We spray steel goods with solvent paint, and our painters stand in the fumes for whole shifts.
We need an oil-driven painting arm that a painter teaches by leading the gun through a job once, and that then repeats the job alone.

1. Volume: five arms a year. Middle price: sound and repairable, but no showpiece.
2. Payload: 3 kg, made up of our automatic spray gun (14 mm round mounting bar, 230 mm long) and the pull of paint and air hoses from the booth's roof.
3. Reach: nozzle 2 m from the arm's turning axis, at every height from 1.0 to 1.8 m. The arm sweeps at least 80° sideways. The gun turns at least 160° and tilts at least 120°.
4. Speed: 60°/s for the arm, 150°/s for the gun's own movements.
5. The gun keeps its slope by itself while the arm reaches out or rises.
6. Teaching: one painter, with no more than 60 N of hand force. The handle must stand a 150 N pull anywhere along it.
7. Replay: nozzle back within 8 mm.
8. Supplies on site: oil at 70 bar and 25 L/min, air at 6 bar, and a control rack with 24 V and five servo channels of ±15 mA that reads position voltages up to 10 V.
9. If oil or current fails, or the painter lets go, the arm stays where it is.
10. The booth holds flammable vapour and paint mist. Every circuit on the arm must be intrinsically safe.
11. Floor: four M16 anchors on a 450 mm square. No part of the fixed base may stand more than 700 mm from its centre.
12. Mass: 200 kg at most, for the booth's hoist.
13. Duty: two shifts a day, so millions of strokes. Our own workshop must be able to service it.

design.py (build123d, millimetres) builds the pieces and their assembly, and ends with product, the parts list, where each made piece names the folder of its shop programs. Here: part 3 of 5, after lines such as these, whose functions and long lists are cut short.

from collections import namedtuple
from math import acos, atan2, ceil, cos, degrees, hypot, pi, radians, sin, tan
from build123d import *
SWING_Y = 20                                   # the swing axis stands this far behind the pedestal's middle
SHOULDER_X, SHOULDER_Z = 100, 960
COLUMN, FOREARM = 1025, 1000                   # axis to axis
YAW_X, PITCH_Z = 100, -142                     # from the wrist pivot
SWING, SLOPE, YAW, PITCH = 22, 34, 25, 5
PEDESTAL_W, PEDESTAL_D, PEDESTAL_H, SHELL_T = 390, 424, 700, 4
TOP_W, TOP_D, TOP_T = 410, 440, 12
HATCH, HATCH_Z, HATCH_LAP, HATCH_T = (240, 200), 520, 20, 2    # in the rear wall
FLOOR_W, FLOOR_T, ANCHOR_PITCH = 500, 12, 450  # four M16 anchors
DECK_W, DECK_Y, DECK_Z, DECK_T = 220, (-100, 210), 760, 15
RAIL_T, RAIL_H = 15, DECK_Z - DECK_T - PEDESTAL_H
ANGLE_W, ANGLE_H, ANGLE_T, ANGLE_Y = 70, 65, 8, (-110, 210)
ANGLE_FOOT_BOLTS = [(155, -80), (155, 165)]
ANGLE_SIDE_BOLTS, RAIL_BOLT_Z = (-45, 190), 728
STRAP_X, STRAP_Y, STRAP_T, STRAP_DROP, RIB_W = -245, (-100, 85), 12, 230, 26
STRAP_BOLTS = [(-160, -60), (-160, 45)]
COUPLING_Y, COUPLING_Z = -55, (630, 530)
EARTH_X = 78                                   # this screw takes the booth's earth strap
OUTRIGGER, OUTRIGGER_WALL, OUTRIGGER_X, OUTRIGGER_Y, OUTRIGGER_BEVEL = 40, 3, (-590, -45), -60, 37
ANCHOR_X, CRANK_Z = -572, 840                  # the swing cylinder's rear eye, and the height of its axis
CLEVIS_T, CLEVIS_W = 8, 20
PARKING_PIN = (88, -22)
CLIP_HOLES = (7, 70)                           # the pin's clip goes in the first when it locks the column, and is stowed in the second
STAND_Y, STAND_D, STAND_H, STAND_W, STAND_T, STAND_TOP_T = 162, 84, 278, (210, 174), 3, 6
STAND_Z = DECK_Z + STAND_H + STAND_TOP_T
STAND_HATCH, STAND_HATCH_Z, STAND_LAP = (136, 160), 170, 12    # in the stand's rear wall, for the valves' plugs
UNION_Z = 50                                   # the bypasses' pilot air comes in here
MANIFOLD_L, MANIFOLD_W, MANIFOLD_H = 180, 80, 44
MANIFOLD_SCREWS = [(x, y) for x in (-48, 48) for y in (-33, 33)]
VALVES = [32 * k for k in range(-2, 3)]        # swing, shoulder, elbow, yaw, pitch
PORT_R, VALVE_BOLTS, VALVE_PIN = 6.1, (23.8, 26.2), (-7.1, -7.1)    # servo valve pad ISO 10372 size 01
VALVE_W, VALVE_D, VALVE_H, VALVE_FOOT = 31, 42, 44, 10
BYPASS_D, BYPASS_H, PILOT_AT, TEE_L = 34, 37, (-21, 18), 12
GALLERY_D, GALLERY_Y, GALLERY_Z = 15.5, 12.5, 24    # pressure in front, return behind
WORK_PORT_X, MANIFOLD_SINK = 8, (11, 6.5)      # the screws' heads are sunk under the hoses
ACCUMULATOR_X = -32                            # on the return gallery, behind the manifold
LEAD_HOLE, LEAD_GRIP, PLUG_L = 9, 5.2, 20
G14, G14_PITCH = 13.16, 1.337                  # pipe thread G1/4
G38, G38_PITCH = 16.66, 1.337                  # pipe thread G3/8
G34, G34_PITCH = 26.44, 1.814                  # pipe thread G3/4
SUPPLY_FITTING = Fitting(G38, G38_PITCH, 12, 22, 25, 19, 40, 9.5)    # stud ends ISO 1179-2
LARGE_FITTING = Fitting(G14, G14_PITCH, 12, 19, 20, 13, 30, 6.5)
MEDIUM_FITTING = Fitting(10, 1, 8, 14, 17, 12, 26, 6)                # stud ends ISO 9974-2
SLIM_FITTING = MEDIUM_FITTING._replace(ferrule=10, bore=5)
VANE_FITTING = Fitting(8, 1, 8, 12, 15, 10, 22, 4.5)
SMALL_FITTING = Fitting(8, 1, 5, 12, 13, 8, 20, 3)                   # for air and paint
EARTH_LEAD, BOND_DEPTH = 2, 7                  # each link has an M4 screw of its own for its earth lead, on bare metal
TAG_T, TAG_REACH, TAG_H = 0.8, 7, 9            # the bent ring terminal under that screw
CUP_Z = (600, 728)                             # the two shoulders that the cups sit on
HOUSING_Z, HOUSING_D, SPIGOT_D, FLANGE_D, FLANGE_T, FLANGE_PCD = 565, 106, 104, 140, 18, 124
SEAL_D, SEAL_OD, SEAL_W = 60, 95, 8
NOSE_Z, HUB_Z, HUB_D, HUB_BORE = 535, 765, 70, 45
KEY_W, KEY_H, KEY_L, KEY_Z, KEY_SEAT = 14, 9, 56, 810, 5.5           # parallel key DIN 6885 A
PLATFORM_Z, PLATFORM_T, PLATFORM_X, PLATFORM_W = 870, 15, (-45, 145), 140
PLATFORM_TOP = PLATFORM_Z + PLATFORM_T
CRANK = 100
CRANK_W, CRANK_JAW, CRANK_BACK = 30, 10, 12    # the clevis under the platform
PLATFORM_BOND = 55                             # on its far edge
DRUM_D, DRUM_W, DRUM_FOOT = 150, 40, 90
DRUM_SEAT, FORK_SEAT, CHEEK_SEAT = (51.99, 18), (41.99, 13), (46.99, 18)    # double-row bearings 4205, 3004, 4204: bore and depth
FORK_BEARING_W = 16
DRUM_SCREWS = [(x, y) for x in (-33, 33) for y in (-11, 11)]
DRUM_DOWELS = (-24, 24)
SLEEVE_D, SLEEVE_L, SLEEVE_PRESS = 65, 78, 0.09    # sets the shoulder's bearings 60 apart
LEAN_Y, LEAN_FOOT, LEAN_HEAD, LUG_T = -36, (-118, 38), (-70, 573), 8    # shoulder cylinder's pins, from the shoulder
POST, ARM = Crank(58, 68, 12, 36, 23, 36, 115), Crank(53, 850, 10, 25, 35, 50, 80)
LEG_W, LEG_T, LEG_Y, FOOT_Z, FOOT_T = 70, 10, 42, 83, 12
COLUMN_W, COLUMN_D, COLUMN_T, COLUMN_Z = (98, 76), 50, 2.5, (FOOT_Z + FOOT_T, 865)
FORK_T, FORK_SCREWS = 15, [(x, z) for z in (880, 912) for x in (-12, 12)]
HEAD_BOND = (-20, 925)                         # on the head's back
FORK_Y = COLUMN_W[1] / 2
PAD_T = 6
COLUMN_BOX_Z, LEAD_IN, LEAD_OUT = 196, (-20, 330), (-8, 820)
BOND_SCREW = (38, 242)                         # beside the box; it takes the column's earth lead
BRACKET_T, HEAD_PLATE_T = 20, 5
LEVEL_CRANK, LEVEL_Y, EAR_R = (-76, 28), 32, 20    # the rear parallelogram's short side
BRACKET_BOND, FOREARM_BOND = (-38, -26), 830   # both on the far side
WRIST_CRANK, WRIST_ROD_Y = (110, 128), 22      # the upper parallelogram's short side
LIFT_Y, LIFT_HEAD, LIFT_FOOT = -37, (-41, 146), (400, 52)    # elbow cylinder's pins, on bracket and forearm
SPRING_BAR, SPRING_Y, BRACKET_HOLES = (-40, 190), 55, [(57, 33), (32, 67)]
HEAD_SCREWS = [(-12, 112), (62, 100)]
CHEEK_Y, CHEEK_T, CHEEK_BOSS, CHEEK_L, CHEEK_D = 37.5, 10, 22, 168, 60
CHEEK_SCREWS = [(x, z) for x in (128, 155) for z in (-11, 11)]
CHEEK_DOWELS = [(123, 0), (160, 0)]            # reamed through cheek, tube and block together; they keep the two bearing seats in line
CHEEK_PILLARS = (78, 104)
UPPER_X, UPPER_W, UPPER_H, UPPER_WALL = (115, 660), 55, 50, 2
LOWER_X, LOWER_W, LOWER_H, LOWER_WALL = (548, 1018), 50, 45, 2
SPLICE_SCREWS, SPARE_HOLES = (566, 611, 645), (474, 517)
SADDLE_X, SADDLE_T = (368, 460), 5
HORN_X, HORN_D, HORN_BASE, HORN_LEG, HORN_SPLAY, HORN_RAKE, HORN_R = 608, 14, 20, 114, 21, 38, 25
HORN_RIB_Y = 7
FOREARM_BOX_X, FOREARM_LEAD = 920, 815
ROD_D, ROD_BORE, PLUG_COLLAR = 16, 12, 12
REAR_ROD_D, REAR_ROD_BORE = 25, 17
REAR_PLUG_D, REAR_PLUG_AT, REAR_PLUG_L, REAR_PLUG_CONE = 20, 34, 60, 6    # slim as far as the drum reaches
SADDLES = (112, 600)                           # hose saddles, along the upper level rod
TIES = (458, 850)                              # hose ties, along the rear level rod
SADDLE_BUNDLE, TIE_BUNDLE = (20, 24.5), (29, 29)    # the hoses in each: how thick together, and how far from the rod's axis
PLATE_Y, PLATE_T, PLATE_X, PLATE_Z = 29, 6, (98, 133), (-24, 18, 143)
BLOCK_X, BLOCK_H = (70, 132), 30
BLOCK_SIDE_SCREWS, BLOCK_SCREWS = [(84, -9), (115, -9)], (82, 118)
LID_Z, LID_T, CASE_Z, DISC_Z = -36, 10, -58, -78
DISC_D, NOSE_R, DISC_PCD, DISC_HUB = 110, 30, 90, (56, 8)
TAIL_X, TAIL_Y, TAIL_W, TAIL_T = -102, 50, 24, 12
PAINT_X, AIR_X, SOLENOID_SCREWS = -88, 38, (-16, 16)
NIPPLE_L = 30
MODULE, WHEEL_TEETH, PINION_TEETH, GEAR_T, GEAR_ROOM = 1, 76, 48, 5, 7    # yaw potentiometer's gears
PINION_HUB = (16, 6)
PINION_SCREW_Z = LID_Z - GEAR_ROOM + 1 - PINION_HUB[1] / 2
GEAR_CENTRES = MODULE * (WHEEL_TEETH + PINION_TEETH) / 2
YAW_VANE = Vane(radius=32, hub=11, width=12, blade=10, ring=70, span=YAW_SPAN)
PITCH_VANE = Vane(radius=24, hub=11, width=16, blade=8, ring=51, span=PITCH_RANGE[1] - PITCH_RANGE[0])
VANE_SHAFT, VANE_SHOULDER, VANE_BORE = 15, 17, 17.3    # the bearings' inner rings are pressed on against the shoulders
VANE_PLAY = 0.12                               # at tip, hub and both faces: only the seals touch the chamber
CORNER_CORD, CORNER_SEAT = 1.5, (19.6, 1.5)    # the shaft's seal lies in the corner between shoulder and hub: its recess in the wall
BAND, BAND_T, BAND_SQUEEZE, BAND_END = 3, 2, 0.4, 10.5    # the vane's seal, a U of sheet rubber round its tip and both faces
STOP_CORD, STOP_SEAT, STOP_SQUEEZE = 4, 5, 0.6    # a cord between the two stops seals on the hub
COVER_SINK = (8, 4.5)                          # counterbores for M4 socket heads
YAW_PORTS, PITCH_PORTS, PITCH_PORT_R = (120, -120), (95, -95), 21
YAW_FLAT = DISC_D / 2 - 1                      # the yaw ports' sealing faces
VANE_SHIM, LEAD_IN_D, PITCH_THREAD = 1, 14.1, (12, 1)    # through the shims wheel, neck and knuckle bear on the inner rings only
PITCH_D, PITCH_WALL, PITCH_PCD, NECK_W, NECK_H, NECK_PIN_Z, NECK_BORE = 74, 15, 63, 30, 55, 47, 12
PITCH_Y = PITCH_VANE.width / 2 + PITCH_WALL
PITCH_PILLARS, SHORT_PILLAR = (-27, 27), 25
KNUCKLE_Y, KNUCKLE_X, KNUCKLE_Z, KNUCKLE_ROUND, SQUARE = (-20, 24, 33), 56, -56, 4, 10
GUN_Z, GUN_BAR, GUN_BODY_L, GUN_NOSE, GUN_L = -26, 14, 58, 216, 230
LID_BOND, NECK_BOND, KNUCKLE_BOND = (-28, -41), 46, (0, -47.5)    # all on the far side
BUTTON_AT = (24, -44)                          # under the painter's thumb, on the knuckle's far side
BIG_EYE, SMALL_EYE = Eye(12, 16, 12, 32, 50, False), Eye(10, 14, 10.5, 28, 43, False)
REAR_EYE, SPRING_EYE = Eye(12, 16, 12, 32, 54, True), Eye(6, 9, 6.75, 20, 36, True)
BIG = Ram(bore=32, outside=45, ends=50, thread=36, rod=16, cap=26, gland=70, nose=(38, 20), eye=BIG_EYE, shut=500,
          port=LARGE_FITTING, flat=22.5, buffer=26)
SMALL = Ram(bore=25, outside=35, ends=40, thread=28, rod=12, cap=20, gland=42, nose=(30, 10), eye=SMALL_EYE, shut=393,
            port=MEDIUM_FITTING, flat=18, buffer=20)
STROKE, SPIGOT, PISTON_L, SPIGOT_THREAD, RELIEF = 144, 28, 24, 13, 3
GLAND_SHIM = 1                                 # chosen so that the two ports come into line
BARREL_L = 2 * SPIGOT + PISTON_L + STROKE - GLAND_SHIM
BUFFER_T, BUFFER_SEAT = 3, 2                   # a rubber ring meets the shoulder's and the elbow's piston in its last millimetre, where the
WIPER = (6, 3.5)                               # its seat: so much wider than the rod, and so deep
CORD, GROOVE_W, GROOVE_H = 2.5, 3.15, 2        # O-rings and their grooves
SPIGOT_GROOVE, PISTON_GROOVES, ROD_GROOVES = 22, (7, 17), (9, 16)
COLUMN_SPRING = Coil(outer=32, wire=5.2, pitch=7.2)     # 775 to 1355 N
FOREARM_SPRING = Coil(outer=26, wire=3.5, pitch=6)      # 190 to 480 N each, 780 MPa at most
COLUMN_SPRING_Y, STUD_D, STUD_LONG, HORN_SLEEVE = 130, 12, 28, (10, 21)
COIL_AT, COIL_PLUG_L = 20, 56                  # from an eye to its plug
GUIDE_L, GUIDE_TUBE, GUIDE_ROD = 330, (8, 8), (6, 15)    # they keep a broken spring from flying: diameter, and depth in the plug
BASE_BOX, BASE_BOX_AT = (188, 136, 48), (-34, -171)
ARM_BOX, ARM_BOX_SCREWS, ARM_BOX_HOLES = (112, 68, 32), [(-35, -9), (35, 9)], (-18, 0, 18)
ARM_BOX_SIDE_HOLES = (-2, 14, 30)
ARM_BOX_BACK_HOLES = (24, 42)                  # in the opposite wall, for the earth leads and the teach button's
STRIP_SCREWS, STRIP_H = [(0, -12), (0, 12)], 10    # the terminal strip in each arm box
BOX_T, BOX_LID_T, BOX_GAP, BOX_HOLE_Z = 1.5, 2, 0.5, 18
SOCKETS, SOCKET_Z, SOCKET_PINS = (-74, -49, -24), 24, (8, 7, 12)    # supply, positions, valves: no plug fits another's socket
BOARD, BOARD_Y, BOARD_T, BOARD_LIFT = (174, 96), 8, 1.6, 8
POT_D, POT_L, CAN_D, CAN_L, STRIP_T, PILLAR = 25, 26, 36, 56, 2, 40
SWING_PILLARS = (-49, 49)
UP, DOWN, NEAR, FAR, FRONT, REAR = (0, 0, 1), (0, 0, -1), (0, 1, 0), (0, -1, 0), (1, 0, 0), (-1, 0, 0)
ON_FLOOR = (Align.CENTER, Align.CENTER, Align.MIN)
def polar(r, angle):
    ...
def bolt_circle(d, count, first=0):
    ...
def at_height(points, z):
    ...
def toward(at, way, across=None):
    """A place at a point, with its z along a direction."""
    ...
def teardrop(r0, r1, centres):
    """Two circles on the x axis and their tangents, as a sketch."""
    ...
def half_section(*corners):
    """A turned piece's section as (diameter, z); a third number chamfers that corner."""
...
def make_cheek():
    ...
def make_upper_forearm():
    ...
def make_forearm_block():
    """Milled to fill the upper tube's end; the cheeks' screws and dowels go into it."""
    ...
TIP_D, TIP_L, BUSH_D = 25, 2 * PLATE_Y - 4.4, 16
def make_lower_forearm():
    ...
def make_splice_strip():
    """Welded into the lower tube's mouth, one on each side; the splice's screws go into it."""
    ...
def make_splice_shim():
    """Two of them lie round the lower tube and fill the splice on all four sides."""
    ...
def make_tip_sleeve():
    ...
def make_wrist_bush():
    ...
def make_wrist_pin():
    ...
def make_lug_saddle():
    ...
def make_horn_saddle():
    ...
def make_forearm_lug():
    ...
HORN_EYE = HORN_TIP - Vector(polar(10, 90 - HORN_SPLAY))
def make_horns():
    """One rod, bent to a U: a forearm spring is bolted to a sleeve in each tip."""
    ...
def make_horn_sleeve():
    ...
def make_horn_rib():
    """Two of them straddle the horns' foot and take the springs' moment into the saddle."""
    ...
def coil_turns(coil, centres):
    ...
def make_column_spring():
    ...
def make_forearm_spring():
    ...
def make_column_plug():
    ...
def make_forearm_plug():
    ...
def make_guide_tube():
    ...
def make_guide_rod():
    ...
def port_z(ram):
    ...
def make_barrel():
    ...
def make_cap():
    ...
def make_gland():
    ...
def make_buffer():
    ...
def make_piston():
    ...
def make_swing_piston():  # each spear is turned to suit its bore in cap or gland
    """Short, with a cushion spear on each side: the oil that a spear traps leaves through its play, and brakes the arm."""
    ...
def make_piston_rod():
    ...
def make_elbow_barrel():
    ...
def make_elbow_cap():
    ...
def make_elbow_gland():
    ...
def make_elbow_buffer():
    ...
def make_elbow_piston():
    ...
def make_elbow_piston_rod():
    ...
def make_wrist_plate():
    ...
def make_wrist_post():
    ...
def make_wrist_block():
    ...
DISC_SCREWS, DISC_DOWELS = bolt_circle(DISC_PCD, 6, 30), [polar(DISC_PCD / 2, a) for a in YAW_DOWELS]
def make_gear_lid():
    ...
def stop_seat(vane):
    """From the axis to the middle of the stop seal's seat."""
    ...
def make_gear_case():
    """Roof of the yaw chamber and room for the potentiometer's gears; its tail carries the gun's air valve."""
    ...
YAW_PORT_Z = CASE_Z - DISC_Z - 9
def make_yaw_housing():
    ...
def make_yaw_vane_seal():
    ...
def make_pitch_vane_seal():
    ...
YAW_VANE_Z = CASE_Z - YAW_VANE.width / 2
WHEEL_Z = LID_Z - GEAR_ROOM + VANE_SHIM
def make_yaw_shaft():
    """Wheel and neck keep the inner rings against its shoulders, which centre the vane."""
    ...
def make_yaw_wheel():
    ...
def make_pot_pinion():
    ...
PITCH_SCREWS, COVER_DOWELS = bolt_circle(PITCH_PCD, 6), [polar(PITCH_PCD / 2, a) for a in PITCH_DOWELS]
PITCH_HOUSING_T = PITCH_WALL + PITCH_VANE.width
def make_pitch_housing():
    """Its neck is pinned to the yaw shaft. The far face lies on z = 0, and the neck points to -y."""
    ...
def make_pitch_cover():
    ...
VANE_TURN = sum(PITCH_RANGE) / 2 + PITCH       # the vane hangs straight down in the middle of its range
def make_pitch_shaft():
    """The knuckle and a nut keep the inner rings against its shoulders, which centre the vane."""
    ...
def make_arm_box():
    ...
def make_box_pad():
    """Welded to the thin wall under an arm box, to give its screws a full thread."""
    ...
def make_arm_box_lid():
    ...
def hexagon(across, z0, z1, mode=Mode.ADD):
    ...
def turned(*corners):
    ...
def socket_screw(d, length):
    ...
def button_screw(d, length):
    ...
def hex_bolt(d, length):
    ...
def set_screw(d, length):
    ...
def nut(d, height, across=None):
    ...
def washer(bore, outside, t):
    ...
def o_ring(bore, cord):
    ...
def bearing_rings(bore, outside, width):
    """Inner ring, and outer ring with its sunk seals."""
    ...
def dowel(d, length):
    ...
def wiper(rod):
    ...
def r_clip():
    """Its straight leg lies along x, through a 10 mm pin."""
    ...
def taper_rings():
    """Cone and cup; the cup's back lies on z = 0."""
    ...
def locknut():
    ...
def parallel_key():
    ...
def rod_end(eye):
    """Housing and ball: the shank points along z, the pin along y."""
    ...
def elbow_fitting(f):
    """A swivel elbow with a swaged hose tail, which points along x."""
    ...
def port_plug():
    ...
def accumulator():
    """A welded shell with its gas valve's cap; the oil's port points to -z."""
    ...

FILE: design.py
def quick_coupling(mouth):
    with BuildPart() as coupling:
        revolve(half_section((G38, -STRAP_T - 1), (G34, -STRAP_T - 1, 1), (G34, 0), (44, 0), (44, 12),
                             (56, 12, 2), (56, 34, 3), (38, 34), (38, 54, 2), (mouth, 54),
                             (mouth, 30), (12, 30), (12, 0), (G38, 0)), Axis.Z)
        hexagon(46, 0, 10)
        Cylinder(6, 10, align=ON_FLOOR, mode=Mode.SUBTRACT)
    return coupling.part


def air_nipple():
    with BuildPart() as nipple:
        hexagon(12, 0, NIPPLE_L)
        revolve(half_section((0, -6), (8, -6, 0.5), (8, 0), (0, 0)), Axis.Z)
        with Locations((0, 0, NIPPLE_L)):
            Cylinder(4, 14, mode=Mode.SUBTRACT)
            Cylinder(2, 2 * NIPPLE_L + 12, mode=Mode.SUBTRACT)
    return nipple.part


def air_union():
    return turned((4.2, -16), (12, -16, 0.5), (12, 0), (16, 0), (16, 4, 0.5), (11, 4), (11, 12, 0.5), (4.2, 12))


def pilot_plug():
    return turned((0, -4), (4.2, -4, 0.3), (4.2, 0), (7, 0), (7, 4, 0.5), (0, 4))


def ring_terminal():
    """Its barrel is bent up beside the screw's head."""
    with BuildPart() as tag:
        extrude(teardrop(4, 2, TAG_REACH), TAG_T, UP)
        with Locations((TAG_REACH, 0, 0)):
            Cylinder(1.8, TAG_H, align=ON_FLOOR)
        with Locations((TAG_REACH, 0, 3)):
            Cylinder(EARTH_LEAD / 2, TAG_H, align=ON_FLOOR, mode=Mode.SUBTRACT)
        Cylinder(2.15, TAG_T, align=ON_FLOOR, mode=Mode.SUBTRACT)
    return tag.part


def plug_stub(at):
    """The M8 socket of an electric unit."""
    with Locations(at):
        Cylinder(4, 12)


def lead_plug():
    return turned((8, 0), (11, 0, 0.5), (11, 12), (7, PLUG_L), (0, PLUG_L), (0, 6.5), (8, 6.5))


def valve_plate(depth, height):
    Box(VALVE_W, depth, height, align=ON_FLOOR)
    with Locations(*VALVE_SCREWS):
        Cylinder(2.25, height, align=ON_FLOOR, mode=Mode.SUBTRACT)
    with PolarLocations(PORT_R, 4):
        Cylinder(1.75, height, align=ON_FLOOR, mode=Mode.SUBTRACT)


def bypass_valve():
    """The pilot air comes by the push-in tee on its back."""
    with BuildPart() as valve:
        valve_plate(BYPASS_D, BYPASS_H)
        with Locations((VALVE_PIN[0], -VALVE_PIN[1], -2)):
            Cylinder(1.15, 2, align=ON_FLOOR)
        with Locations((0, *PILOT_AT)):
            Box(TEE_L, 7, 8)
            Box(8, 6, 6, align=(Align.CENTER, Align.MIN, Align.CENTER))
            Cylinder(2.1, TEE_L, rotation=(0, 90, 0), mode=Mode.SUBTRACT)
            Cylinder(1, 6, rotation=(-90, 0, 0), align=ON_FLOOR, mode=Mode.SUBTRACT)
    return valve.part


VALVE_PLUG, AIR_VALVE_PLUG = Pos(0, 0, VALVE_H), Pos(18, 0, 22)
POT_PLUG, CAN_PLUG = Pos(0, 0, POT_L), toward((-CAN_D / 2, 0, CAN_L - 10), REAR)


def servo_valve():
    with BuildPart() as valve:
        valve_plate(VALVE_D, VALVE_FOOT)
        with Locations((0, 0, VALVE_FOOT)):
            Box(VALVE_W, 18, 14, align=ON_FLOOR)
            Box(15, VALVE_D, 14, align=ON_FLOOR)
            Cylinder(12, VALVE_H - VALVE_FOOT, align=ON_FLOOR)
        plug_stub(VALVE_PLUG)
    return valve.part


def solenoid_valve():
    """Lies along x on z = 0; the shop's air comes in on top and leaves below."""
    with BuildPart() as valve:
        with Locations((12, 0, 0)):
            Box(72, 22, 22, align=ON_FLOOR)
        with Locations(toward((-24, 0, 11.5), REAR)):
            Cylinder(10.5, 44, align=ON_FLOOR)
        plug_stub(AIR_VALVE_PLUG)
        with Locations(*[(x, 0) for x in SOLENOID_SCREWS]):
            Cylinder(2, 10, align=ON_FLOOR, mode=Mode.SUBTRACT)
        with Locations((AIR_X, 0, 22)):
            Cylinder(4, 14, mode=Mode.SUBTRACT)
            Cylinder(2, 44, mode=Mode.SUBTRACT)
    return valve.part


def teach_button():
    return turned((0, -7), (8, -7, 0.5), (8, 0), (13, 0), (13, 9, 0.5), (9, 9), (9, 12, 1), (0, 12))


GUN_PORTS, GUN_PORT_L = [toward((0, 0, 15), (*polar(1, a), 0)) for a in (180, 140)], 34    # the needle's air, and paint behind it


def spray_gun():
    """Body, barrel and air cap, along z from the face that bears on the knuckle."""
    front = GUN_NOSE
    with BuildPart() as body:
        revolve(half_section((0, -18), (GUN_BAR - 0.03, -18, 0.5), (GUN_BAR - 0.03, 0), (36, 0, 1), (36, 8),
                             (44, 10), (44, 20), (38, 22), (38, GUN_BODY_L - 8),
                             (42, GUN_BODY_L - 7), (42, GUN_BODY_L, 1), (24, GUN_BODY_L), (24, GUN_BODY_L - 12), (0, GUN_BODY_L - 12)), Axis.Z)
        with Locations(*GUN_PORTS):
            Cylinder(5.5, GUN_PORT_L, align=ON_FLOOR)
        with Locations(toward((0, 10, 38), NEAR)):  # G1/4 nipple for the atomising air
            Cylinder(G14 / 2, 22, align=ON_FLOOR)
            Cylinder(4, 22, align=ON_FLOOR, mode=Mode.SUBTRACT)
    barrel = turned((0, GUN_BODY_L - 10), (24, GUN_BODY_L - 10, 0.5), (24, GUN_BODY_L), (39, GUN_BODY_L),
                    (36, front, 2), (24, front), (24, front - 12), (0, front - 12))
    with BuildPart() as air_cap:
        revolve(half_section((0, front - 10), (24, front - 10, 0.5), (24, front), (34, front), (34, front + 5, 1), (24, front + 5), (20, front + 9),
                             (5, front + 9), (4, GUN_L - 2), (1.5, GUN_L - 2), (1.5, front + 4), (0, front + 4)), Axis.Z)
        with Locations((0, 9, front + 5), (0, -9, front + 5)):
            Box(7, 5, GUN_L - front - 5, align=ON_FLOOR)
    return body.part, barrel, air_cap.part


def pot_case(d, length, plug):
    with BuildPart() as case:
        revolve(half_section((6.1, -8), (10, -8, 0.4), (10, 0), (d, 0, 0.5), (d, length, 1.5), (0, length),
                             (0, 10.2), (12.2, 10.2), (12.2, 5.8), (6.1, 5.8)), Axis.Z)
        plug_stub(plug)
    return case.part


def pot_spindle(reach):
    return turned((0, -reach), (6, -reach, 0.4), (6, 6), (12, 6), (12, 10), (0, 10))


def pillar(length):
    """A hexagon spacer M4, male below and female above."""
    with BuildPart() as part:
        hexagon(7, 0, length)
        with Locations((0, 0, -6)):
            Cylinder(2, 6, align=ON_FLOOR)
        with Locations((0, 0, length - 7)):
            Cylinder(2, 7, align=ON_FLOOR, mode=Mode.SUBTRACT)
    return part.part


def grommet(hole, bore, wall):
    return turned((bore, -1.5), (hole + 4, -1.5, 0.5), (hole + 4, 0), (hole, 0), (hole, wall),
                  (hole + 2, wall), (hole + 2, wall + 1.5, 0.5), (bore, wall + 1.5))


def lead_bush():
    return turned((LEAD_GRIP, -10), (LEAD_HOLE, -10, 0.5), (LEAD_HOLE, 0), (LEAD_HOLE + 4, 0), (LEAD_HOLE + 4, 1.5, 0.5), (LEAD_GRIP, 1.5))


def panel_socket(pins):
    with BuildPart() as socket:
        revolve(half_section((0, -12), (12, -12), (12, -8), (16, -8), (16, 0), (20, 0), (20, 2, 0.5), (16, 2),
                             (16, 9, 0.5), (13, 9), (13, 1), (0, 1)), Axis.Z)
        with Locations((0, 0, 1)):
            with PolarLocations(4.5, pins):
                Cylinder(0.5, 6, align=ON_FLOOR)
    return socket.part


def terminal_strip():
    with BuildPart() as strip:
        Box(20, 58, STRIP_H, align=ON_FLOOR)
        with Locations(*STRIP_SCREWS):
            Cylinder(1.6, STRIP_H, align=ON_FLOOR, mode=Mode.SUBTRACT)
        with Locations((0, 0, 6)):
            with GridLocations(10, 4, 2, 14):
                Cylinder(1.4, 4, align=ON_FLOOR, mode=Mode.SUBTRACT)
    return strip.part


def cable_tie(d, bundle, centres, turn):
    """Its head lies on the bundle, and its tail stands out from there."""
    with BuildPart() as tie:
        extrude(teardrop(d / 2 + 1.2, bundle / 2 + 1.2, centres), 2.5, both=True)
        with Locations(Pos(centres, 0, 0) * Rot(0, 0, turn) * Pos(bundle / 2, 0, 0)):
            Box(6, 7, 7, align=(Align.MIN, Align.CENTER, Align.CENTER))
            Box(30, 1.2, 4.6, align=(Align.MIN, Align.CENTER, Align.CENTER))
        extrude(teardrop(d / 2, bundle / 2, centres), 2.5, both=True, mode=Mode.SUBTRACT)
    return tie.part


# ================================================================ where things stand
def side(y):
    """Stands a flat piece up in the arm's plane, from y toward the far side."""
    return Pos(0, y, 0) * Rot(90, 0, 0)


def across(xz, y):
    return xz[0], y, xz[1]


def point(frame, *at):
    return (frame * Pos(*at)).position


def heading(frame, way):
    return point(frame, *way) - frame.position


def strut(a, b, pin):
    """From a toward b, with y along the pins."""
    return toward(a, b - a, Vector(pin).cross(b - a))


swing_axis = Pos(0, SWING_Y, 0)
turret = swing_axis * Rot(0, 0, -90 - SWING)
shoulder = turret * Pos(SHOULDER_X, 0, SHOULDER_Z)
elbow = shoulder * Pos(0, 0, COLUMN)
forearm = elbow * Rot(0, SLOPE, 0)
wrist = forearm * Pos(FOREARM, 0, 0) * Rot(0, -SLOPE, 0)
disc = wrist * Pos(YAW_X, 0, 0)
yaw = disc * Rot(0, 0, YAW)
neck = yaw * Pos(0, 0, PITCH_Z)
gun = neck * Rot(0, PITCH, 0)
ACROSS = heading(turret, NEAR)

RAM_PINS = [(Vector(ANCHOR_X, OUTRIGGER_Y, CRANK_Z), point(turret, CRANK, 0, CRANK_Z), Vector(UP)),
            (point(shoulder, *across(LEAN_FOOT, LEAN_Y)), point(shoulder, *across(LEAN_HEAD, LEAN_Y)), ACROSS),
            (point(forearm, *across(LIFT_FOOT, LIFT_Y)), point(elbow, *across(LIFT_HEAD, LIFT_Y)), ACROSS)]
RAMS = (BIG, BIG, SMALL)                       # swing, shoulder, elbow
PORT_TURN, TAILS = (0, -90, 0), (UP, DOWN, DOWN)
ram_at = [strut(*pins) for pins in RAM_PINS]
ram_length = [(b - a).length for a, b, pin in RAM_PINS]
barrel_at = [at * Pos(0, 0, eye_room(ram.eye) + ram.cap) * Rot(0, 0, turn) for at, ram, turn in zip(ram_at, RAMS, PORT_TURN)]
cap_at = [at * Rot(180, 0, 0) for at in barrel_at]
gland_at = [at * Pos(0, 0, BARREL_L + GLAND_SHIM) for at in barrel_at]
piston_at = [at * Pos(0, 0, SPIGOT + length - ram.shut) for at, ram, length in zip(barrel_at, RAMS, ram_length)]
rod_eye_at = [at * Pos(0, 0, length) * Rot(0, 180, 0) for at, length in zip(ram_at, ram_length)]
port_at = [at * toward((ram.flat, 0, port_z(ram)), FRONT, way) for ram, *ends, tail in zip(RAMS, cap_at, gland_at, TAILS)
           for at, way in zip(ends, (DOWN, tail))]
buffer_at = [at * toward((0, 0, BUFFER_SEAT - SPIGOT), DOWN) for ends in zip(cap_at[1:], gland_at[1:]) for at in ends]

LEVEL_PINS = [(point(shoulder, *across(LEVEL_CRANK, LEVEL_Y)), point(elbow, *across(LEVEL_CRANK, LEVEL_Y))),
              (point(elbow, *across(WRIST_CRANK, WRIST_ROD_Y)), point(wrist, *across(WRIST_CRANK, WRIST_ROD_Y)))]
level_at = [strut(a, b, ACROSS) for a, b in LEVEL_PINS]
level_eye_at = [strut(a, b, ACROSS) for pair in LEVEL_PINS for a, b in (pair, pair[::-1])]
saddle_at = [level_at[1] * Pos(0, 0, z) * Rot(0, 0, 180) for z in SADDLES]
tie_at = [level_at[0] * Pos(0, 0, z) * Rot(0, 0, 210) for z in TIES]

post_at, arm_at = shoulder * toward((0, POST.y, POST.z), NEAR, REAR), shoulder * toward((0, ARM.y, ARM.z), NEAR, FRONT)

horns_at = forearm * Pos(HORN_X, 0, UPPER_H / 2 + SADDLE_T + HORN_D / 2) * Rot(0, -HORN_RAKE, 0) * toward((0, 0, 0), FRONT, NEAR)
STUD_Z = [round((shoulder.inverse() * at * past_bend(crank).location * Pos(0, crank.reach, crank.t / 2)).position.Z, 2)
          for at, crank in ((post_at, POST), (arm_at, ARM))]
SPRING_PINS = [[point(shoulder, 0, COLUMN_SPRING_Y, z) for z in STUD_Z],
               *[(point(elbow, *across(SPRING_BAR, y)), point(horns_at, y, HORN_EYE.Y, 0)) for y in (SPRING_Y, -SPRING_Y)]]
spring_length = [(b - a).length for a, b in SPRING_PINS]
spring_eye_at = [strut(a, b, ACROSS) for pair in SPRING_PINS for a, b in (pair, pair[::-1])]
coil_at = [at * Pos(0, 0, COIL_AT) for at in spring_eye_at]
COILS = (COLUMN_SPRING, FOREARM_SPRING, FOREARM_SPRING)
coil_plug_at = [coil_at[2 * k + end] * Rot(0, 0, end * (180 - 360 * coil_turns(coil, spring_length[k]))) for k, coil in enumerate(COILS) for end in (0, 1)]
spring_pin_at = [toward(p, ACROSS * way) for pair, way in zip(SPRING_PINS, (1, 1, -1)) for p in pair]    # z points outward

stand_at = Pos(0, STAND_Y, DECK_Z)
manifold_at = Pos(0, STAND_Y, STAND_Z)
valve_at = [manifold_at * Pos(x, 0, 0) * Rot(180, 0, 0) for x in VALVES]
stand_hatch_at = stand_at * toward((0, STAND_D / 2, STAND_HATCH_Z), NEAR, FRONT)
union_at = stand_at * toward((0, STAND_D / 2, UNION_Z), NEAR)
parking_at = Pos(*PARKING_PIN, PEDESTAL_H) * Rot(0, 0, 235)
clip_at = parking_at * Pos(0, 0, CLIP_HOLES[1]) * Rot(0, 0, -90)
work_port_at = [manifold_at * toward((x, 0, MANIFOLD_H), UP, FAR) for x in WORK_PORTS]
supply_at = [manifold_at * toward((MANIFOLD_L / 2, y, GALLERY_Z), FRONT, way) for y, way in ((-GALLERY_Y, DOWN), (GALLERY_Y, (0, 1, -1)))]
accumulator_at = manifold_at * toward((ACCUMULATOR_X, MANIFOLD_W / 2, GALLERY_Z), NEAR)
coupling_at = [toward((STRAP_X, COUPLING_Y, z), REAR) for z in COUPLING_Z]
inlet_at = [toward((STRAP_X + STRAP_T + 1, COUPLING_Y, z), FRONT, NEAR) for z in COUPLING_Z]
yaw_port_at = [disc * toward((*polar(YAW_FLAT, a), DISC_Z + YAW_PORT_Z), (*polar(1, a), 0), (*polar(1, a + 0.75 * a), 0)) for a in YAW_PORTS]
pitch_housing_at = neck * toward((0, -PITCH_Y, 0), NEAR, FRONT)
pitch_port_at = [pitch_housing_at * toward((*polar(PITCH_PORT_R, 90 + a), 0), DOWN, FAR) for a in PITCH_PORTS]
tail_port_at = [wrist * toward((PAINT_X, TAIL_Y, CASE_Z), DOWN, FRONT), wrist * toward((AIR_X, TAIL_Y, CASE_Z - NIPPLE_L), DOWN, (1, 1, 0)),
                wrist * toward((PAINT_X, TAIL_Y, CASE_Z + TAIL_T), UP, NEAR)]
gun_at = gun * toward((KNUCKLE_X, 0, GUN_Z), FRONT, UP)
button_at = gun * toward(across(BUTTON_AT, KNUCKLE_Y[0]), FAR, REAR)
air_valve_at = wrist * Pos(0, TAIL_Y, CASE_Z + TAIL_T)

base_box_at = Pos(*BASE_BOX_AT, PEDESTAL_H)
box_pad_at = [shoulder * toward((COLUMN_D / 2, 0, COLUMN_BOX_Z), FRONT, UP), forearm * Pos(FOREARM_BOX_X, 0, LOWER_H / 2)]
arm_box_at = [at * Pos(0, 0, PAD_T) for at in box_pad_at]
hatch_at = toward((0, PEDESTAL_D / 2, HATCH_Z), NEAR, FRONT)
pot_at = [swing_axis * toward((0, 0, HOUSING_Z - PILLAR), DOWN, FRONT),
          shoulder * toward((0, -PLATFORM_W / 2, 0), FAR, DOWN),
          forearm * toward((0, -CHEEK_Y - PILLAR, 0), FAR, FRONT),
          neck * toward((0, -PITCH_Y - SHORT_PILLAR, 0), FAR, UP)]
can_at = disc * Pos(GEAR_CENTRES, 0, LID_Z + LID_T)
pinion_at = disc * Pos(GEAR_CENTRES, 0, WHEEL_Z) * Rot(0, 0, 180 / PINION_TEETH)
lead_plug_at = [*[at * Pos(0, 0, STRIP_T) * POT_PLUG for at in pot_at], can_at * CAN_PLUG, air_valve_at * AIR_VALVE_PLUG,
                *[at * Pos(0, 0, BYPASS_H) * VALVE_PLUG for at in valve_at]]
bond_at = [shoulder * toward((COLUMN_D / 2, *BOND_SCREW), FRONT, UP),
           turret * toward((PLATFORM_BOND, -PLATFORM_W / 2, PLATFORM_Z + PLATFORM_T / 2), FAR, REAR),
           shoulder * toward((-COLUMN_D / 2, *HEAD_BOND), REAR, FAR),
           elbow * toward(across(BRACKET_BOND, -BRACKET_T / 2), FAR, REAR),
           forearm * toward((FOREARM_BOND, -LOWER_W / 2, 0), FAR, UP),
           disc * toward((*LID_BOND, LID_Z + LID_T), UP, REAR),
           neck * toward((0, -PITCH_Y, NECK_BOND), FAR, REAR),
           gun * toward(across(KNUCKLE_BOND, KNUCKLE_Y[0]), FAR, REAR)]

if __name__ == "__main__":
    box_pad, rail, end_rail, short_boss, rear_rod_plug = make_box_pad(), make_side_rail(), make_end_rail(), make_short_boss(), make_rear_rod_plug()
    foot_lug, leg, column_lug, fork_plate, head_plate = make_foot_lug(), make_column_leg(), make_column_lug(), make_fork_plate(), make_head_plate()
    shoulder_spacer, elbow_spacer, splice_shim, horn_rib = make_shoulder_spacer(), make_elbow_spacer(), make_splice_shim(), make_horn_rib()
    spring_stud, horn_sleeve, column_plug, forearm_plug = make_spring_stud(), make_horn_sleeve(), make_column_plug(), make_forearm_plug()
    cheek, bush, wrist_plate, rod_plug, saddle = make_cheek(), make_wrist_bush(), make_wrist_plate(), make_rod_plug(), make_hose_saddle()
    big_barrel, big_cap, big_gland, big_rod = make_barrel(), make_cap(), make_gland(), make_piston_rod()
    arm_box, arm_box_lid, forearm_spring, splice_strip = make_arm_box(), make_arm_box_lid(), make_forearm_spring(), make_splice_strip()
    cone, cup = taper_rings()
    inner_4205, outer_4205 = bearing_rings(25, 52, DRUM_SEAT[1])
    inner_4204, outer_4204 = bearing_rings(20, 47, CHEEK_SEAT[1])
    inner_3004, outer_3004 = bearing_rings(20, 42, FORK_BEARING_W)
    inner_6902, outer_6902 = bearing_rings(15, 28, 7)
    big_eye, big_ball = rod_end(BIG_EYE)
    small_eye, small_ball = rod_end(SMALL_EYE)
    rear_eye, rear_ball = rod_end(REAR_EYE)
    spring_eye, spring_ball = rod_end(SPRING_EYE)
    gun_body, gun_barrel, air_cap = spray_gun()

    def each(places, part):
        return [place * part for place in places]

    def screws(frame, points, way, part):
        return [frame * toward(p, way) * part for p in points]

    def both_sides(frame, points, y):
        """Places that face outward at y on the near side, then on the far side."""
        return [frame * toward(across(p, s * y), (0, s, 0), FRONT) for s in (1, -1) for p in points]

    def ram_seals(k):
        return [cap_at[k] * Pos(0, 0, -SPIGOT_GROOVE), gland_at[k] * Pos(0, 0, -SPIGOT_GROOVE),
                *[piston_at[k] * Pos(0, 0, z) for z in (PISTON_GROOVES if k else [PISTON_L / 2])]]

    def stop_seal(vane, at, middle):
        """A cord that stands on the floor of its seat, a little longer than the chamber is wide."""
        r = stop_seat(vane) + (STOP_SEAT - STOP_CORD) / 2
        return at * Pos(*polar(-r, middle), -0.2) * turned((0, 0), (STOP_CORD, 0), (STOP_CORD, vane.width + 0.4), (0, vane.width + 0.4))

    def rod_seals(k):
        return [gland_at[k] * Pos(0, 0, RAMS[k].gland - z) for z in ROD_GROOVES]

    world, axis, half_ball = Pos(), [(0, 0)], SMALL_EYE.ball / 2
    taper_at = [swing_axis * toward((0, 0, CUP_Z[1]), UP), swing_axis * toward((0, 0, CUP_Z[0]), DOWN)]
    cheek_bearing_at = both_sides(elbow, axis, BOSS_Y)
    fork_bearing_at = both_sides(elbow, axis, FORK_BEARING_Y)
    drum_bearing_at = both_sides(shoulder, axis, SLEEVE_L / 2 - DRUM_SEAT[1])
    vane_wall_at = [disc * toward((0, 0, LID_Z - GEAR_ROOM), DOWN), disc * toward((0, 0, DISC_Z - DISC_HUB[1]), UP),
                    neck * toward((0, PITCH_Y, 0), FAR), neck * toward((0, -PITCH_Y, 0), NEAR)]
    chamber_face_at = [disc * toward((0, 0, CASE_Z), UP), disc * toward((0, 0, CASE_Z - YAW_VANE.width), DOWN),
                       *both_sides(neck, axis, PITCH_VANE.width / 2)]
    yaw_shaft_at = yaw * Pos(0, 0, YAW_VANE_Z)
    big_eye_at = [ram_at[0], rod_eye_at[0], ram_at[1], rod_eye_at[1]]
    small_eye_at, rear_eye_at = [ram_at[2], rod_eye_at[2], *level_eye_at[2:]], level_eye_at[:2]
    spring_face, horn_pin_at = SPRING_EYE.ball / 2, spring_pin_at[3::2]
    wheel_top_at = yaw * Pos(0, 0, WHEEL_Z + GEAR_T)
    lug_y = (LEAN_Y + BIG_EYE.ball / 2 + LUG_T, LEAN_Y - BIG_EYE.ball / 2)    # welded 0.3 wider apart; their screws draw them onto the balls
    shoulder_pin_at = shoulder * toward((0, -LEG_Y - LEG_T, 0), NEAR, UP)
    elbow_pin_at = elbow * toward((0, -ELBOW_STACK, 0), NEAR, REAR)
    pitch_shaft_at = gun * Rot(0, -VANE_TURN, 0) * toward((0, 0, 0), NEAR, DOWN)
    long_pillar_at = [*[swing_axis * toward((x, 0, HOUSING_Z), DOWN) for x in SWING_PILLARS],
                      *[forearm * toward((x, -CHEEK_Y, 0), FAR) for x in CHEEK_PILLARS]]
    short_pillar_at = [neck * toward((0, -PITCH_Y, z), FAR) for z in PITCH_PILLARS]
    arm_pillar_at = [at * Pos(x, y, BOX_T) for at in arm_box_at for x, y in ARM_BOX_SCREWS]
    board_z = BOX_T + BOARD_LIFT
    socket_at = [base_box_at * toward((x, -BASE_BOX[1] / 2, SOCKET_Z), FAR) for x in SOCKETS]
    box_grommet_at = [at * toward((s * ARM_BOX[0] / 2, y, BOX_HOLE_Z), (-s, 0, 0)) for at in arm_box_at for s in (-1, 1) for y in ARM_BOX_HOLES]
    box_grommet_at += [at * toward((x, ARM_BOX[1] / 2, BOX_HOLE_Z), FAR) for at in arm_box_at for x in ARM_BOX_SIDE_HOLES]
    box_grommet_at += [at * toward((x, -ARM_BOX[1] / 2, BOX_HOLE_Z), NEAR) for at in arm_box_at for x in ARM_BOX_BACK_HOLES]

    assembly = Compound(children=[
        Pos(0, 0, 0) * make_floor_flange(),  # Floor flange-1
        Pos(0, 0, FLOOR_T) * make_pedestal_shell(),  # Pedestal shell-1
        Pos(0, 0, FLOOR_T) * Rot(0, 0, 180) * make_pedestal_back(),  # Pedestal back-1
        hatch_at * make_hatch(),  # Hatch-1
        *screws(hatch_at, at_height(HATCH_SCREWS, HATCH_T), UP, button_screw(4, 6)),  # Hatch screw
        Pos(0, 0, PEDESTAL_H - TOP_T) * make_pedestal_top(),  # Pedestal top-1
        Pos(0, 0, DECK_Z - DECK_T) * make_deck(),  # Deck-1
        *[toward((x, 0, PEDESTAL_H), FRONT, NEAR) * rail for x in (DECK_W / 2 - RAIL_T, -DECK_W / 2)],  # Side rail
        *[Pos(0, 0, PEDESTAL_H) * side(y) * end_rail for y in (DECK_Y[0] + RAIL_T, DECK_Y[1])],  # End rail
        Pos(DECK_W / 2, 0, PEDESTAL_H) * make_base_angle(),  # Base angle-1
        Pos(0, 0, PEDESTAL_H) * make_strap(),  # Strap-1
        toward((STRAP_X, 0, PEDESTAL_H), FRONT, NEAR) * make_coupling_plate(),  # Coupling plate-1
        Pos(STRAP_X + STRAP_T, 0, PEDESTAL_H) * side(STRAP_Y[0] + STRAP_T) * make_strap_rib(),  # Strap rib-1
        Pos(0, OUTRIGGER_Y, DECK_Z + OUTRIGGER / 2) * make_outrigger(),  # Outrigger-1
        Pos(ANCHOR_X, OUTRIGGER_Y, DECK_Z) * make_anchor_post(),  # Anchor post-1
        Pos(ANCHOR_X, OUTRIGGER_Y, CRANK_Z) * side(CLEVIS_W / 2) * make_anchor_clevis(),  # Anchor clevis-1
        parking_at * make_parking_pin(),  # Parking pin-1
        clip_at * r_clip(),  # Parking clip-1
        stand_at * Rot(0, 0, -90) * make_stand_half(),  # Stand half-1
        stand_at * Rot(0, 0, 90) * make_stand_back(),  # Stand back-1
        stand_hatch_at * make_stand_hatch(),  # Stand hatch-1
        *screws(stand_hatch_at, at_height(STAND_SCREWS, HATCH_T), UP, button_screw(4, 6)),  # Stand screw
        union_at * air_union(),  # Air union-1
        union_at * toward((0, 0, -STAND_T), DOWN) * nut(12, 4, 16),  # Union nut-1
        stand_at * Pos(0, 0, STAND_H) * make_stand_top(),  # Stand top-1
        *screws(world, at_height(ANGLE_FOOT_BOLTS, PEDESTAL_H + ANGLE_T), UP, socket_screw(12, 20)),  # Angle screw
        *screws(world, at_height(STRAP_BOLTS, PEDESTAL_H + STRAP_T), UP, hex_bolt(12, 25)),  # Strap bolt
        *screws(world, [(DECK_W / 2 + ANGLE_T, y, RAIL_BOLT_Z) for y in ANGLE_SIDE_BOLTS], FRONT, hex_bolt(10, 25)),  # Rail bolt
        toward((EARTH_X, DECK_Y[0], RAIL_BOLT_Z), FAR) * socket_screw(8, 12),  # Earth screw-1

        manifold_at * make_manifold(),  # Manifold-1
        *screws(manifold_at, at_height(MANIFOLD_SCREWS, MANIFOLD_H - MANIFOLD_SINK[1]), UP, socket_screw(6, 45)),  # Manifold screw
        accumulator_at * accumulator(),  # Accumulator-1
        *each(valve_at, bypass_valve()),  # Bypass valve
        valve_at[0] * toward((-TEE_L / 2, *PILOT_AT), REAR) * pilot_plug(),  # Pilot plug-1
        *each([at * Pos(0, 0, BYPASS_H) for at in valve_at], servo_valve()),  # Servo valve
        *each([at * Pos(x, y, BYPASS_H + VALVE_FOOT) for at in valve_at for x, y in VALVE_SCREWS], socket_screw(4, 55)),  # Valve screw
        *screws(manifold_at, [(-MANIFOLD_L / 2, y, GALLERY_Z) for y in (-GALLERY_Y, GALLERY_Y)], REAR, port_plug()),  # Port plug
        coupling_at[0] * quick_coupling(20.5),  # Quick coupling-1
        coupling_at[1] * quick_coupling(29),  # Return coupling-1
        *each(supply_at + inlet_at, elbow_fitting(SUPPLY_FITTING)),  # Supply elbow
        *each(port_at[:4], elbow_fitting(LARGE_FITTING)),  # Large elbow
        *each(work_port_at[:6] + port_at[4:], elbow_fitting(MEDIUM_FITTING)),  # Medium elbow
        *each(work_port_at[6:], elbow_fitting(SLIM_FITTING)),  # Slim elbow
        *each(yaw_port_at + pitch_port_at, elbow_fitting(VANE_FITTING)),  # Vane elbow
        *each(tail_port_at, elbow_fitting(SMALL_FITTING)),  # Small elbow

        swing_axis * make_bearing_housing(),  # Bearing housing-1
        *screws(swing_axis, at_height(bolt_circle(FLANGE_PCD, 6, 30), DECK_Z), UP, socket_screw(8, 30)),  # Housing screw
        *each(taper_at, cup),  # Taper cup
        *each(taper_at, cone),  # Taper cone
        swing_axis * Pos(0, 0, DECK_Z - SEAL_W) * washer(SEAL_D, SEAL_OD, SEAL_W),  # Lip seal-1
        turret * make_spindle(),  # Spindle-1
        turret * toward((0, 0, LOCKNUT_Z), DOWN) * locknut(),  # Spindle nut-1
        turret * toward((HUB_BORE / 2 - KEY_SEAT, 0, KEY_Z), FRONT, UP) * parallel_key(),  # Key-1
        turret * Pos(0, 0, HUB_Z) * make_swing_hub(),  # Swing hub-1
        turret * Pos(0, 0, PLATFORM_Z) * make_platform(),  # Platform-1
        turret * Pos(0, 0, PLATFORM_TOP) * socket_screw(12, 35),  # Hub screw-1
        turret * Pos(CRANK, 0, CRANK_Z) * Rot(0, 0, -90) * side(CRANK_W / 2) * make_crank_clevis(),  # Crank clevis-1
        turret * toward((CRANK, 0, CRANK_Z - BIG_EYE.ball / 2 - CRANK_JAW), DOWN) * hex_bolt(12, 45),  # Crank screw-1
        Pos(ANCHOR_X, OUTRIGGER_Y, CRANK_Z + CLEVIS_Z) * socket_screw(12, 50),  # Anchor screw-1
        *[shoulder * side(y) * foot_lug for y in lug_y],  # Foot lug
        post_at * make_spring_post(),  # Spring post-1
        shoulder * side(DRUM_W / 2) * make_shoulder_drum(),  # Shoulder drum-1
        *screws(turret, [(SHOULDER_X + x, y, PLATFORM_Z) for x, y in DRUM_SCREWS], DOWN, socket_screw(8, 30)),  # Drum screw
        *screws(turret, [(SHOULDER_X + x, 0, PLATFORM_TOP - 12) for x in DRUM_DOWELS], UP, dowel(8, 24)),  # Drum dowel
        shoulder * toward((0, 0, 0), NEAR) * make_shoulder_sleeve(),  # Shoulder sleeve-1
        *each(drum_bearing_at, outer_4205),  # Shoulder outer ring
        *each(drum_bearing_at, inner_4205),  # Shoulder inner ring
        shoulder * toward((0, DRUM_SEAT[1] - SLEEVE_L / 2, 0), NEAR) * make_drum_spacer(),  # Drum spacer-1
        *each(both_sides(shoulder, axis, SLEEVE_L / 2), shoulder_spacer),  # Shoulder spacer
        shoulder_pin_at * make_shoulder_pin(),  # Shoulder pin-1
        shoulder * toward((0, LEG_Y + LEG_T, 0), NEAR) * washer(21, 37, 3),  # Shoulder washer-1
        shoulder * toward((0, LEG_Y + LEG_T + 3, 0), NEAR) * nut(20, 10),  # Shoulder nut-1

        *[shoulder * side(y) * leg for y in (LEG_Y + LEG_T, -LEG_Y)],  # Column leg
        shoulder * Pos(0, 0, FOOT_Z) * make_column_foot(),  # Column foot-1
        shoulder * Pos(0, 0, COLUMN_Z[0]) * make_column_front(),  # Column front-1
        shoulder * Pos(0, 0, COLUMN_Z[0]) * Rot(0, 0, 180) * make_column_back(),  # Column back-1
        shoulder * Pos(0, 0, COLUMN_Z[1]) * make_column_head(),  # Column head-1
        shoulder * toward((-COLUMN_D / 2, 0, LEAN_HEAD[1]), REAR, NEAR) * make_lug_pad(),  # Lug pad-1
        *[shoulder * Pos(*across(LEAN_HEAD, 0)) * side(y) * column_lug for y in lug_y],  # Column lug
        *screws(shoulder, [across(p, lug_y[0]) for p in (LEAN_FOOT, LEAN_HEAD)], NEAR, socket_screw(12, 50)),  # Lug screw
        *screws(shoulder, [across(p, lug_y[1] - LUG_T) for p in (LEAN_FOOT, LEAN_HEAD)], FAR, nut(12, 14)),  # Lug nut
        *[elbow * Rot(0, 0, a) * side(-FORK_Y) * fork_plate for a in (180, 0)],  # Fork plate
        arm_at * make_spring_arm(),  # Spring arm-1
        *each(both_sides(shoulder, FORK_SCREWS, FORK_Y + FORK_T)[2:], socket_screw(8, 25)),  # Fork screw
        *screws(shoulder, [across(p, ARM.y + ARM.t) for p in FORK_SCREWS[:2]], NEAR, socket_screw(8, 35)),  # Spring arm screw
        *each(fork_bearing_at, outer_3004),  # Fork outer ring
        *each(fork_bearing_at, inner_3004),  # Fork inner ring

        elbow * side(BRACKET_T / 2) * make_elbow_bracket(),  # Elbow bracket-1
        *each(both_sides(elbow, axis, 0), make_elbow_hub()),  # Elbow hub
        *[elbow * side(y) * head_plate for y in (BRACKET_T / 2 + HEAD_PLATE_T, -BRACKET_T / 2)],  # Head plate
        *each(both_sides(elbow, HEAD_SCREWS, BRACKET_T / 2 + HEAD_PLATE_T), button_screw(6, 14)),  # Head screw
        elbow * toward(across(SPRING_BAR, 0), NEAR) * make_spring_bar(),  # Spring bar-1
        elbow_pin_at * make_elbow_pin(),  # Elbow pin-1
        *each([*both_sides(elbow, axis, BOSS_Y + CHEEK_SEAT[1]), both_sides(elbow, axis, ELBOW_STACK)[0]], elbow_spacer),  # Elbow spacer
        elbow * toward((0, ELBOW_STACK + ELBOW_SPACER, 0), NEAR) * nut(16, 8),  # Elbow nut-1
        *each([shoulder * toward(across(LEVEL_CRANK, DRUM_W / 2), NEAR), elbow * toward(across(LEVEL_CRANK, -BRACKET_T / 2), FAR)], short_boss),  # Short boss
        elbow * toward(across(LEVEL_CRANK, BRACKET_T / 2), NEAR) * make_long_boss(),  # Long boss-1
        shoulder * toward(across(LEVEL_CRANK, LEVEL_Y + REAR_EYE.ball / 2), NEAR) * socket_screw(12, 55),  # Drum eye screw-1
        elbow * toward(across(LEVEL_CRANK, LEVEL_Y + REAR_EYE.ball / 2), NEAR) * socket_screw(12, 80),  # Bracket eye screw-1
        elbow * toward(across(LEVEL_CRANK, -BRACKET_T / 2 - SHORT_BOSS), FAR) * nut(12, 14),  # Bracket nut-1
        forearm * toward(across(LIFT_FOOT, LIFT_Y + half_ball + SHORT_SPACER), FAR) * make_short_spacer(),  # Short spacer-1
        elbow * toward(across(LIFT_HEAD, LIFT_Y + half_ball + LONG_SPACER), FAR) * make_long_spacer(),  # Long spacer-1
        elbow * toward(across(WRIST_CRANK, WRIST_ROD_Y + half_ball), NEAR) * socket_screw(10, 35),  # Eye screw-1
        elbow * toward(across(LIFT_HEAD, LIFT_Y - half_ball), FAR) * socket_screw(10, 50),  # Long eye screw-1
        forearm * toward(across(LIFT_FOOT, LIFT_Y - half_ball), FAR) * socket_screw(10, 30),  # Short eye screw-1

        level_at[0] * make_rear_level_rod(),  # Rear level rod-1
        level_at[1] * make_upper_level_rod(),  # Upper level rod-1
        *each([at * Pos(0, 0, REAR_PLUG_AT) for at in rear_eye_at], rear_rod_plug),  # Rear rod plug
        *each(rear_eye_at, rear_eye),  # Rear rod end
        *each(rear_eye_at, rear_ball),  # Rear ball
        *each([at * toward((0, 0, eye_room(SMALL_EYE)), DOWN) for at in level_eye_at[2:]], rod_plug),  # Rod plug
        *each(small_eye_at, small_eye),  # Small rod end
        *each(small_eye_at, small_ball),  # Small ball
        *each([at * Pos(0, 0, SMALL_EYE.reach) for at in small_eye_at], nut(10, 5)),  # Small locknut
        *each(saddle_at, saddle),  # Hose saddle
        *each([at * toward((-ROD_D / 2 - 6, 0, 15), REAR) for at in saddle_at], set_screw(5, 6)),  # Saddle screw
        *each(saddle_at, cable_tie(28, *SADDLE_BUNDLE, 75)),  # Saddle tie
        *each(tie_at, cable_tie(REAR_ROD_D, *TIE_BUNDLE, -95)),  # Column tie

        *[forearm * toward((0, s * CHEEK_Y, 0), (0, -s, 0), FRONT) * cheek for s in (1, -1)],  # Cheek
        *each(cheek_bearing_at, outer_4204),  # Elbow outer ring
        *each(cheek_bearing_at, inner_4204),  # Elbow inner ring
        *each(both_sides(forearm, CHEEK_SCREWS, CHEEK_Y), socket_screw(6, 25)),  # Cheek screw
        *each([at * Rot(180, 0, 0) for at in both_sides(forearm, CHEEK_DOWELS, CHEEK_Y)], dowel(6, 24)),  # Cheek dowel
        forearm * make_forearm_block(),  # Forearm block-1
        forearm * make_upper_forearm(),  # Upper forearm-1
        forearm * make_lower_forearm(),  # Lower forearm-1
        *[forearm * side(y) * splice_strip for y in (LOWER_W / 2 - LOWER_WALL, LOWER_WALL + PAD_T - LOWER_W / 2)],  # Splice strip
        *[forearm * Rot(a, 0, 0) * splice_shim for a in (0, 180)],  # Splice shim
        *each(both_sides(forearm, [(x, 0) for x in SPLICE_SCREWS], UPPER_W / 2), button_screw(5, 10)),  # Splice screw
        forearm * Pos(sum(SADDLE_X) / 2, 0, UPPER_H / 2) * make_lug_saddle(),  # Lug saddle-1
        forearm * side(LIFT_Y + half_ball + SHORT_SPACER + STRAP_T) * make_forearm_lug(),  # Forearm lug-1
        forearm * Pos(HORN_X, 0, UPPER_H / 2) * make_horn_saddle(),  # Horn saddle-1
        horns_at * make_horns(),  # Horns-1
        *[forearm * Pos(HORN_X, 0, UPPER_H / 2 + SADDLE_T) * side(y) * horn_rib for y in (HORN_RIB_Y + PAD_T, -HORN_RIB_Y)],  # Horn rib
        *each([at * Pos(0, 0, spring_face) for at in horn_pin_at], horn_sleeve),  # Horn sleeve

        forearm * toward((FOREARM, -TIP_L / 2, 0), NEAR) * make_tip_sleeve(),  # Tip sleeve-1
        *[forearm * toward((FOREARM, s * (TIP_L / 2 + 2), 0), (0, -s, 0)) * bush for s in (1, -1)],  # Wrist bush

        coil_at[0] * make_column_spring(),  # Column spring-1
        *each(coil_at[2::2], forearm_spring),  # Forearm spring
        *each(coil_plug_at[:2], column_plug),  # Column plug
        *each(coil_plug_at[2:], forearm_plug),  # Forearm plug
        *each([at * Pos(0, 0, COIL_PLUG_L - GUIDE_TUBE[1]) for at in coil_at[::2]], make_guide_tube()),  # Guide tube
        *each([at * Pos(0, 0, COIL_PLUG_L - GUIDE_ROD[1]) for at in coil_at[1::2]], make_guide_rod()),  # Guide rod
        *each(spring_eye_at, spring_eye),  # Spring rod end
        *each(spring_eye_at, spring_ball),  # Spring ball
        *each([at * Pos(0, 0, -3) for at in coil_at], nut(6, 3)),  # Spring locknut
        *each([at * Pos(0, 0, -spring_face) for at in spring_pin_at[:2]], spring_stud),  # Spring stud
        *each([spring_pin_at[k] * Pos(0, 0, spring_face) for k in (0, 1, 2, 4)], socket_screw(6, 20)),  # Spring screw
        *each([at * Pos(0, 0, spring_face + HORN_SLEEVE[1]) for at in horn_pin_at], socket_screw(6, 40)),  # Horn screw
        *each([at * toward((0, 0, -spring_face), DOWN) for at in horn_pin_at], nut(6, 7)),  # Horn nut

        *each(barrel_at[:2], big_barrel),  # Barrel
        *each(cap_at[:2], big_cap),  # Cap
        *each(gland_at[:2], big_gland),  # Gland
        *each([at * Pos(0, 0, -GLAND_SHIM) for at in gland_at[:2]], washer(BIG.thread, BIG.outside, GLAND_SHIM)),  # Gland shim
        *each([at * Pos(0, 0, BIG.gland - WIPER[1]) for at in gland_at[:2]], wiper(BIG.rod)),  # Wiper
        *each(buffer_at[:2], make_buffer()),  # Buffer
        piston_at[0] * make_swing_piston(),  # Swing piston-1
        piston_at[1] * make_piston(),  # Piston-1
        *each([at * Pos(0, 0, PISTON_L) for at in piston_at[:2]], big_rod),  # Piston rod
        *each(ram_seals(0) + ram_seals(1), o_ring(BIG.bore - 2 * GROOVE_H, CORD)),  # Bore seal
        *each(rod_seals(0) + rod_seals(1), o_ring(BIG.rod, CORD)),  # Rod seal
        *each(big_eye_at, big_eye),  # Big rod end
        *each(big_eye_at, big_ball),  # Big ball
        *each([at * Pos(0, 0, BIG_EYE.reach) for at in big_eye_at] + [at * Pos(0, 0, REAR_PLUG_AT - 6) for at in rear_eye_at], nut(12, 6)),  # Big locknut
        barrel_at[2] * make_elbow_barrel(),  # Elbow barrel-1
        cap_at[2] * make_elbow_cap(),  # Elbow cap-1
        gland_at[2] * make_elbow_gland(),  # Elbow gland-1
        gland_at[2] * Pos(0, 0, -GLAND_SHIM) * washer(SMALL.thread, SMALL.outside, GLAND_SHIM),  # Elbow gland shim-1
        gland_at[2] * Pos(0, 0, SMALL.gland - WIPER[1]) * wiper(SMALL.rod),  # Elbow wiper-1
        *each(buffer_at[2:], make_elbow_buffer()),  # Elbow buffer
        piston_at[2] * make_elbow_piston(),  # Elbow piston-1
        piston_at[2] * Pos(0, 0, PISTON_L) * make_elbow_piston_rod(),  # Elbow piston rod-1
        *each(ram_seals(2), o_ring(SMALL.bore - 2 * GROOVE_H, CORD)),  # Elbow bore seal
        *each(rod_seals(2), o_ring(SMALL.rod, CORD)),  # Elbow rod seal

        *[wrist * side(y) * wrist_plate for y in (PLATE_Y + PLATE_T, -PLATE_Y)],  # Wrist plate
        wrist * toward((0, 0, 0), NEAR) * make_wrist_pin(),  # Wrist pin-1
        *each(both_sides(wrist, axis + BLOCK_SIDE_SCREWS, PLATE_Y + PLATE_T), socket_screw(8, 16)),  # Wrist screw
        wrist * toward(across(WRIST_CRANK, -PLATE_Y), NEAR) * make_wrist_post(),  # Wrist post-1
        wrist * toward(across(WRIST_CRANK, PLATE_Y + PLATE_T), NEAR) * socket_screw(10, 85),  # Post screw-1
        wrist * toward(across(WRIST_CRANK, -PLATE_Y - PLATE_T), FAR) * nut(10, 11.4),  # Post nut-1
        wrist * Pos(0, 0, LID_Z + LID_T) * make_wrist_block(),  # Wrist block-1
        *screws(wrist, [(x, 0, LID_Z + LID_T + BLOCK_H) for x in BLOCK_SCREWS], UP, socket_screw(8, 40)),  # Block screw
        disc * Pos(0, 0, LID_Z) * make_gear_lid(),  # Gear lid-1
        disc * Pos(0, 0, CASE_Z) * make_gear_case(),  # Gear case-1
        disc * Pos(0, 0, DISC_Z) * make_yaw_housing(),  # Yaw housing-1
        *screws(disc, at_height(DISC_SCREWS, DISC_Z), DOWN, button_screw(6, 50)),  # Disc screw
        *screws(disc, at_height(DISC_DOWELS, CASE_Z - 7), UP, dowel(5, 36)),  # Disc dowel
        disc * Pos(0, 0, CASE_Z - 0.55) * o_ring(YAW_VANE.ring, 2),  # Yaw face seal-1
        *each(vane_wall_at, outer_6902),  # Vane outer ring
        *each(vane_wall_at, inner_6902),  # Vane inner ring
        *each([at * Pos(0, 0, (CORNER_SEAT[1] - VANE_PLAY) / 2) for at in chamber_face_at], o_ring(VANE_SHOULDER, CORNER_CORD)),  # Vane shaft seal
        *each([at * Pos(0, 0, -VANE_SHIM) for at in vane_wall_at[:3]], washer(VANE_SHAFT + 0.05, 21, VANE_SHIM)),  # Vane shim
        yaw_shaft_at * make_yaw_shaft(),  # Yaw shaft-1
        yaw_shaft_at * side(BAND_T / 2) * make_yaw_vane_seal(),  # Yaw vane seal-1
        stop_seal(YAW_VANE, disc * Pos(0, 0, CASE_Z - YAW_VANE.width), 0),  # Yaw stop seal-1
        disc * Pos(0, 0, WHEEL_Z) * make_yaw_wheel(),  # Yaw wheel-1
        wheel_top_at * washer(5.3, 20, 1.5),  # Wheel washer-1
        wheel_top_at * Pos(0, 0, 1.5) * socket_screw(5, 10),  # Wheel screw-1
        pinion_at * make_pot_pinion(),  # Pot pinion-1
        pinion_at * toward((3 + 5, 0, -PINION_HUB[1] / 2), FRONT) * set_screw(3, 5),  # Pinion screw-1
        disc * toward((GEAR_CENTRES + NOSE_R - 0.5, 0, PINION_SCREW_Z), FRONT) * set_screw(5, 6),  # Access plug-1
        can_at * pot_case(CAN_D, CAN_L, CAN_PLUG),  # Yaw pot-1
        can_at * pot_spindle(LID_T + GEAR_ROOM - 1 + PINION_HUB[1]),  # Yaw pot spindle-1
        air_valve_at * solenoid_valve(),  # Air valve-1
        wrist * toward((AIR_X, TAIL_Y, CASE_Z), DOWN) * air_nipple(),  # Air nipple-1
        *screws(wrist, [(x, TAIL_Y, CASE_Z) for x in SOLENOID_SCREWS], DOWN, socket_screw(4, 20)),  # Air valve screw
        pitch_housing_at * make_pitch_housing(),  # Pitch housing-1
        neck * toward((-NECK_W / 2, 0, NECK_PIN_Z), FRONT) * plain_ring(3, 5, NECK_W),  # Neck pin-1
        pitch_housing_at * Pos(0, 0, PITCH_HOUSING_T - 0.55) * o_ring(PITCH_VANE.ring, 2),  # Pitch face seal-1
        pitch_housing_at * Pos(0, 0, PITCH_HOUSING_T) * make_pitch_cover(),  # Pitch cover-1
        *screws(pitch_housing_at, at_height(PITCH_SCREWS, 2 * PITCH_Y - COVER_SINK[1]), UP, socket_screw(4, 20)),  # Cover screw
        *screws(pitch_housing_at, at_height(COVER_DOWELS, PITCH_HOUSING_T - 8), UP, dowel(4, 16)),  # Cover dowel
        pitch_shaft_at * make_pitch_shaft(),  # Pitch shaft-1
        pitch_shaft_at * side(BAND_T / 2) * make_pitch_vane_seal(),  # Pitch vane seal-1
        stop_seal(PITCH_VANE, pitch_housing_at * Pos(0, 0, PITCH_WALL), 90),  # Pitch stop seal-1
        pitch_shaft_at * toward((0, 0, -PITCH_Y), DOWN) * washer(12, 18, 1.5),  # Pitch washer-1
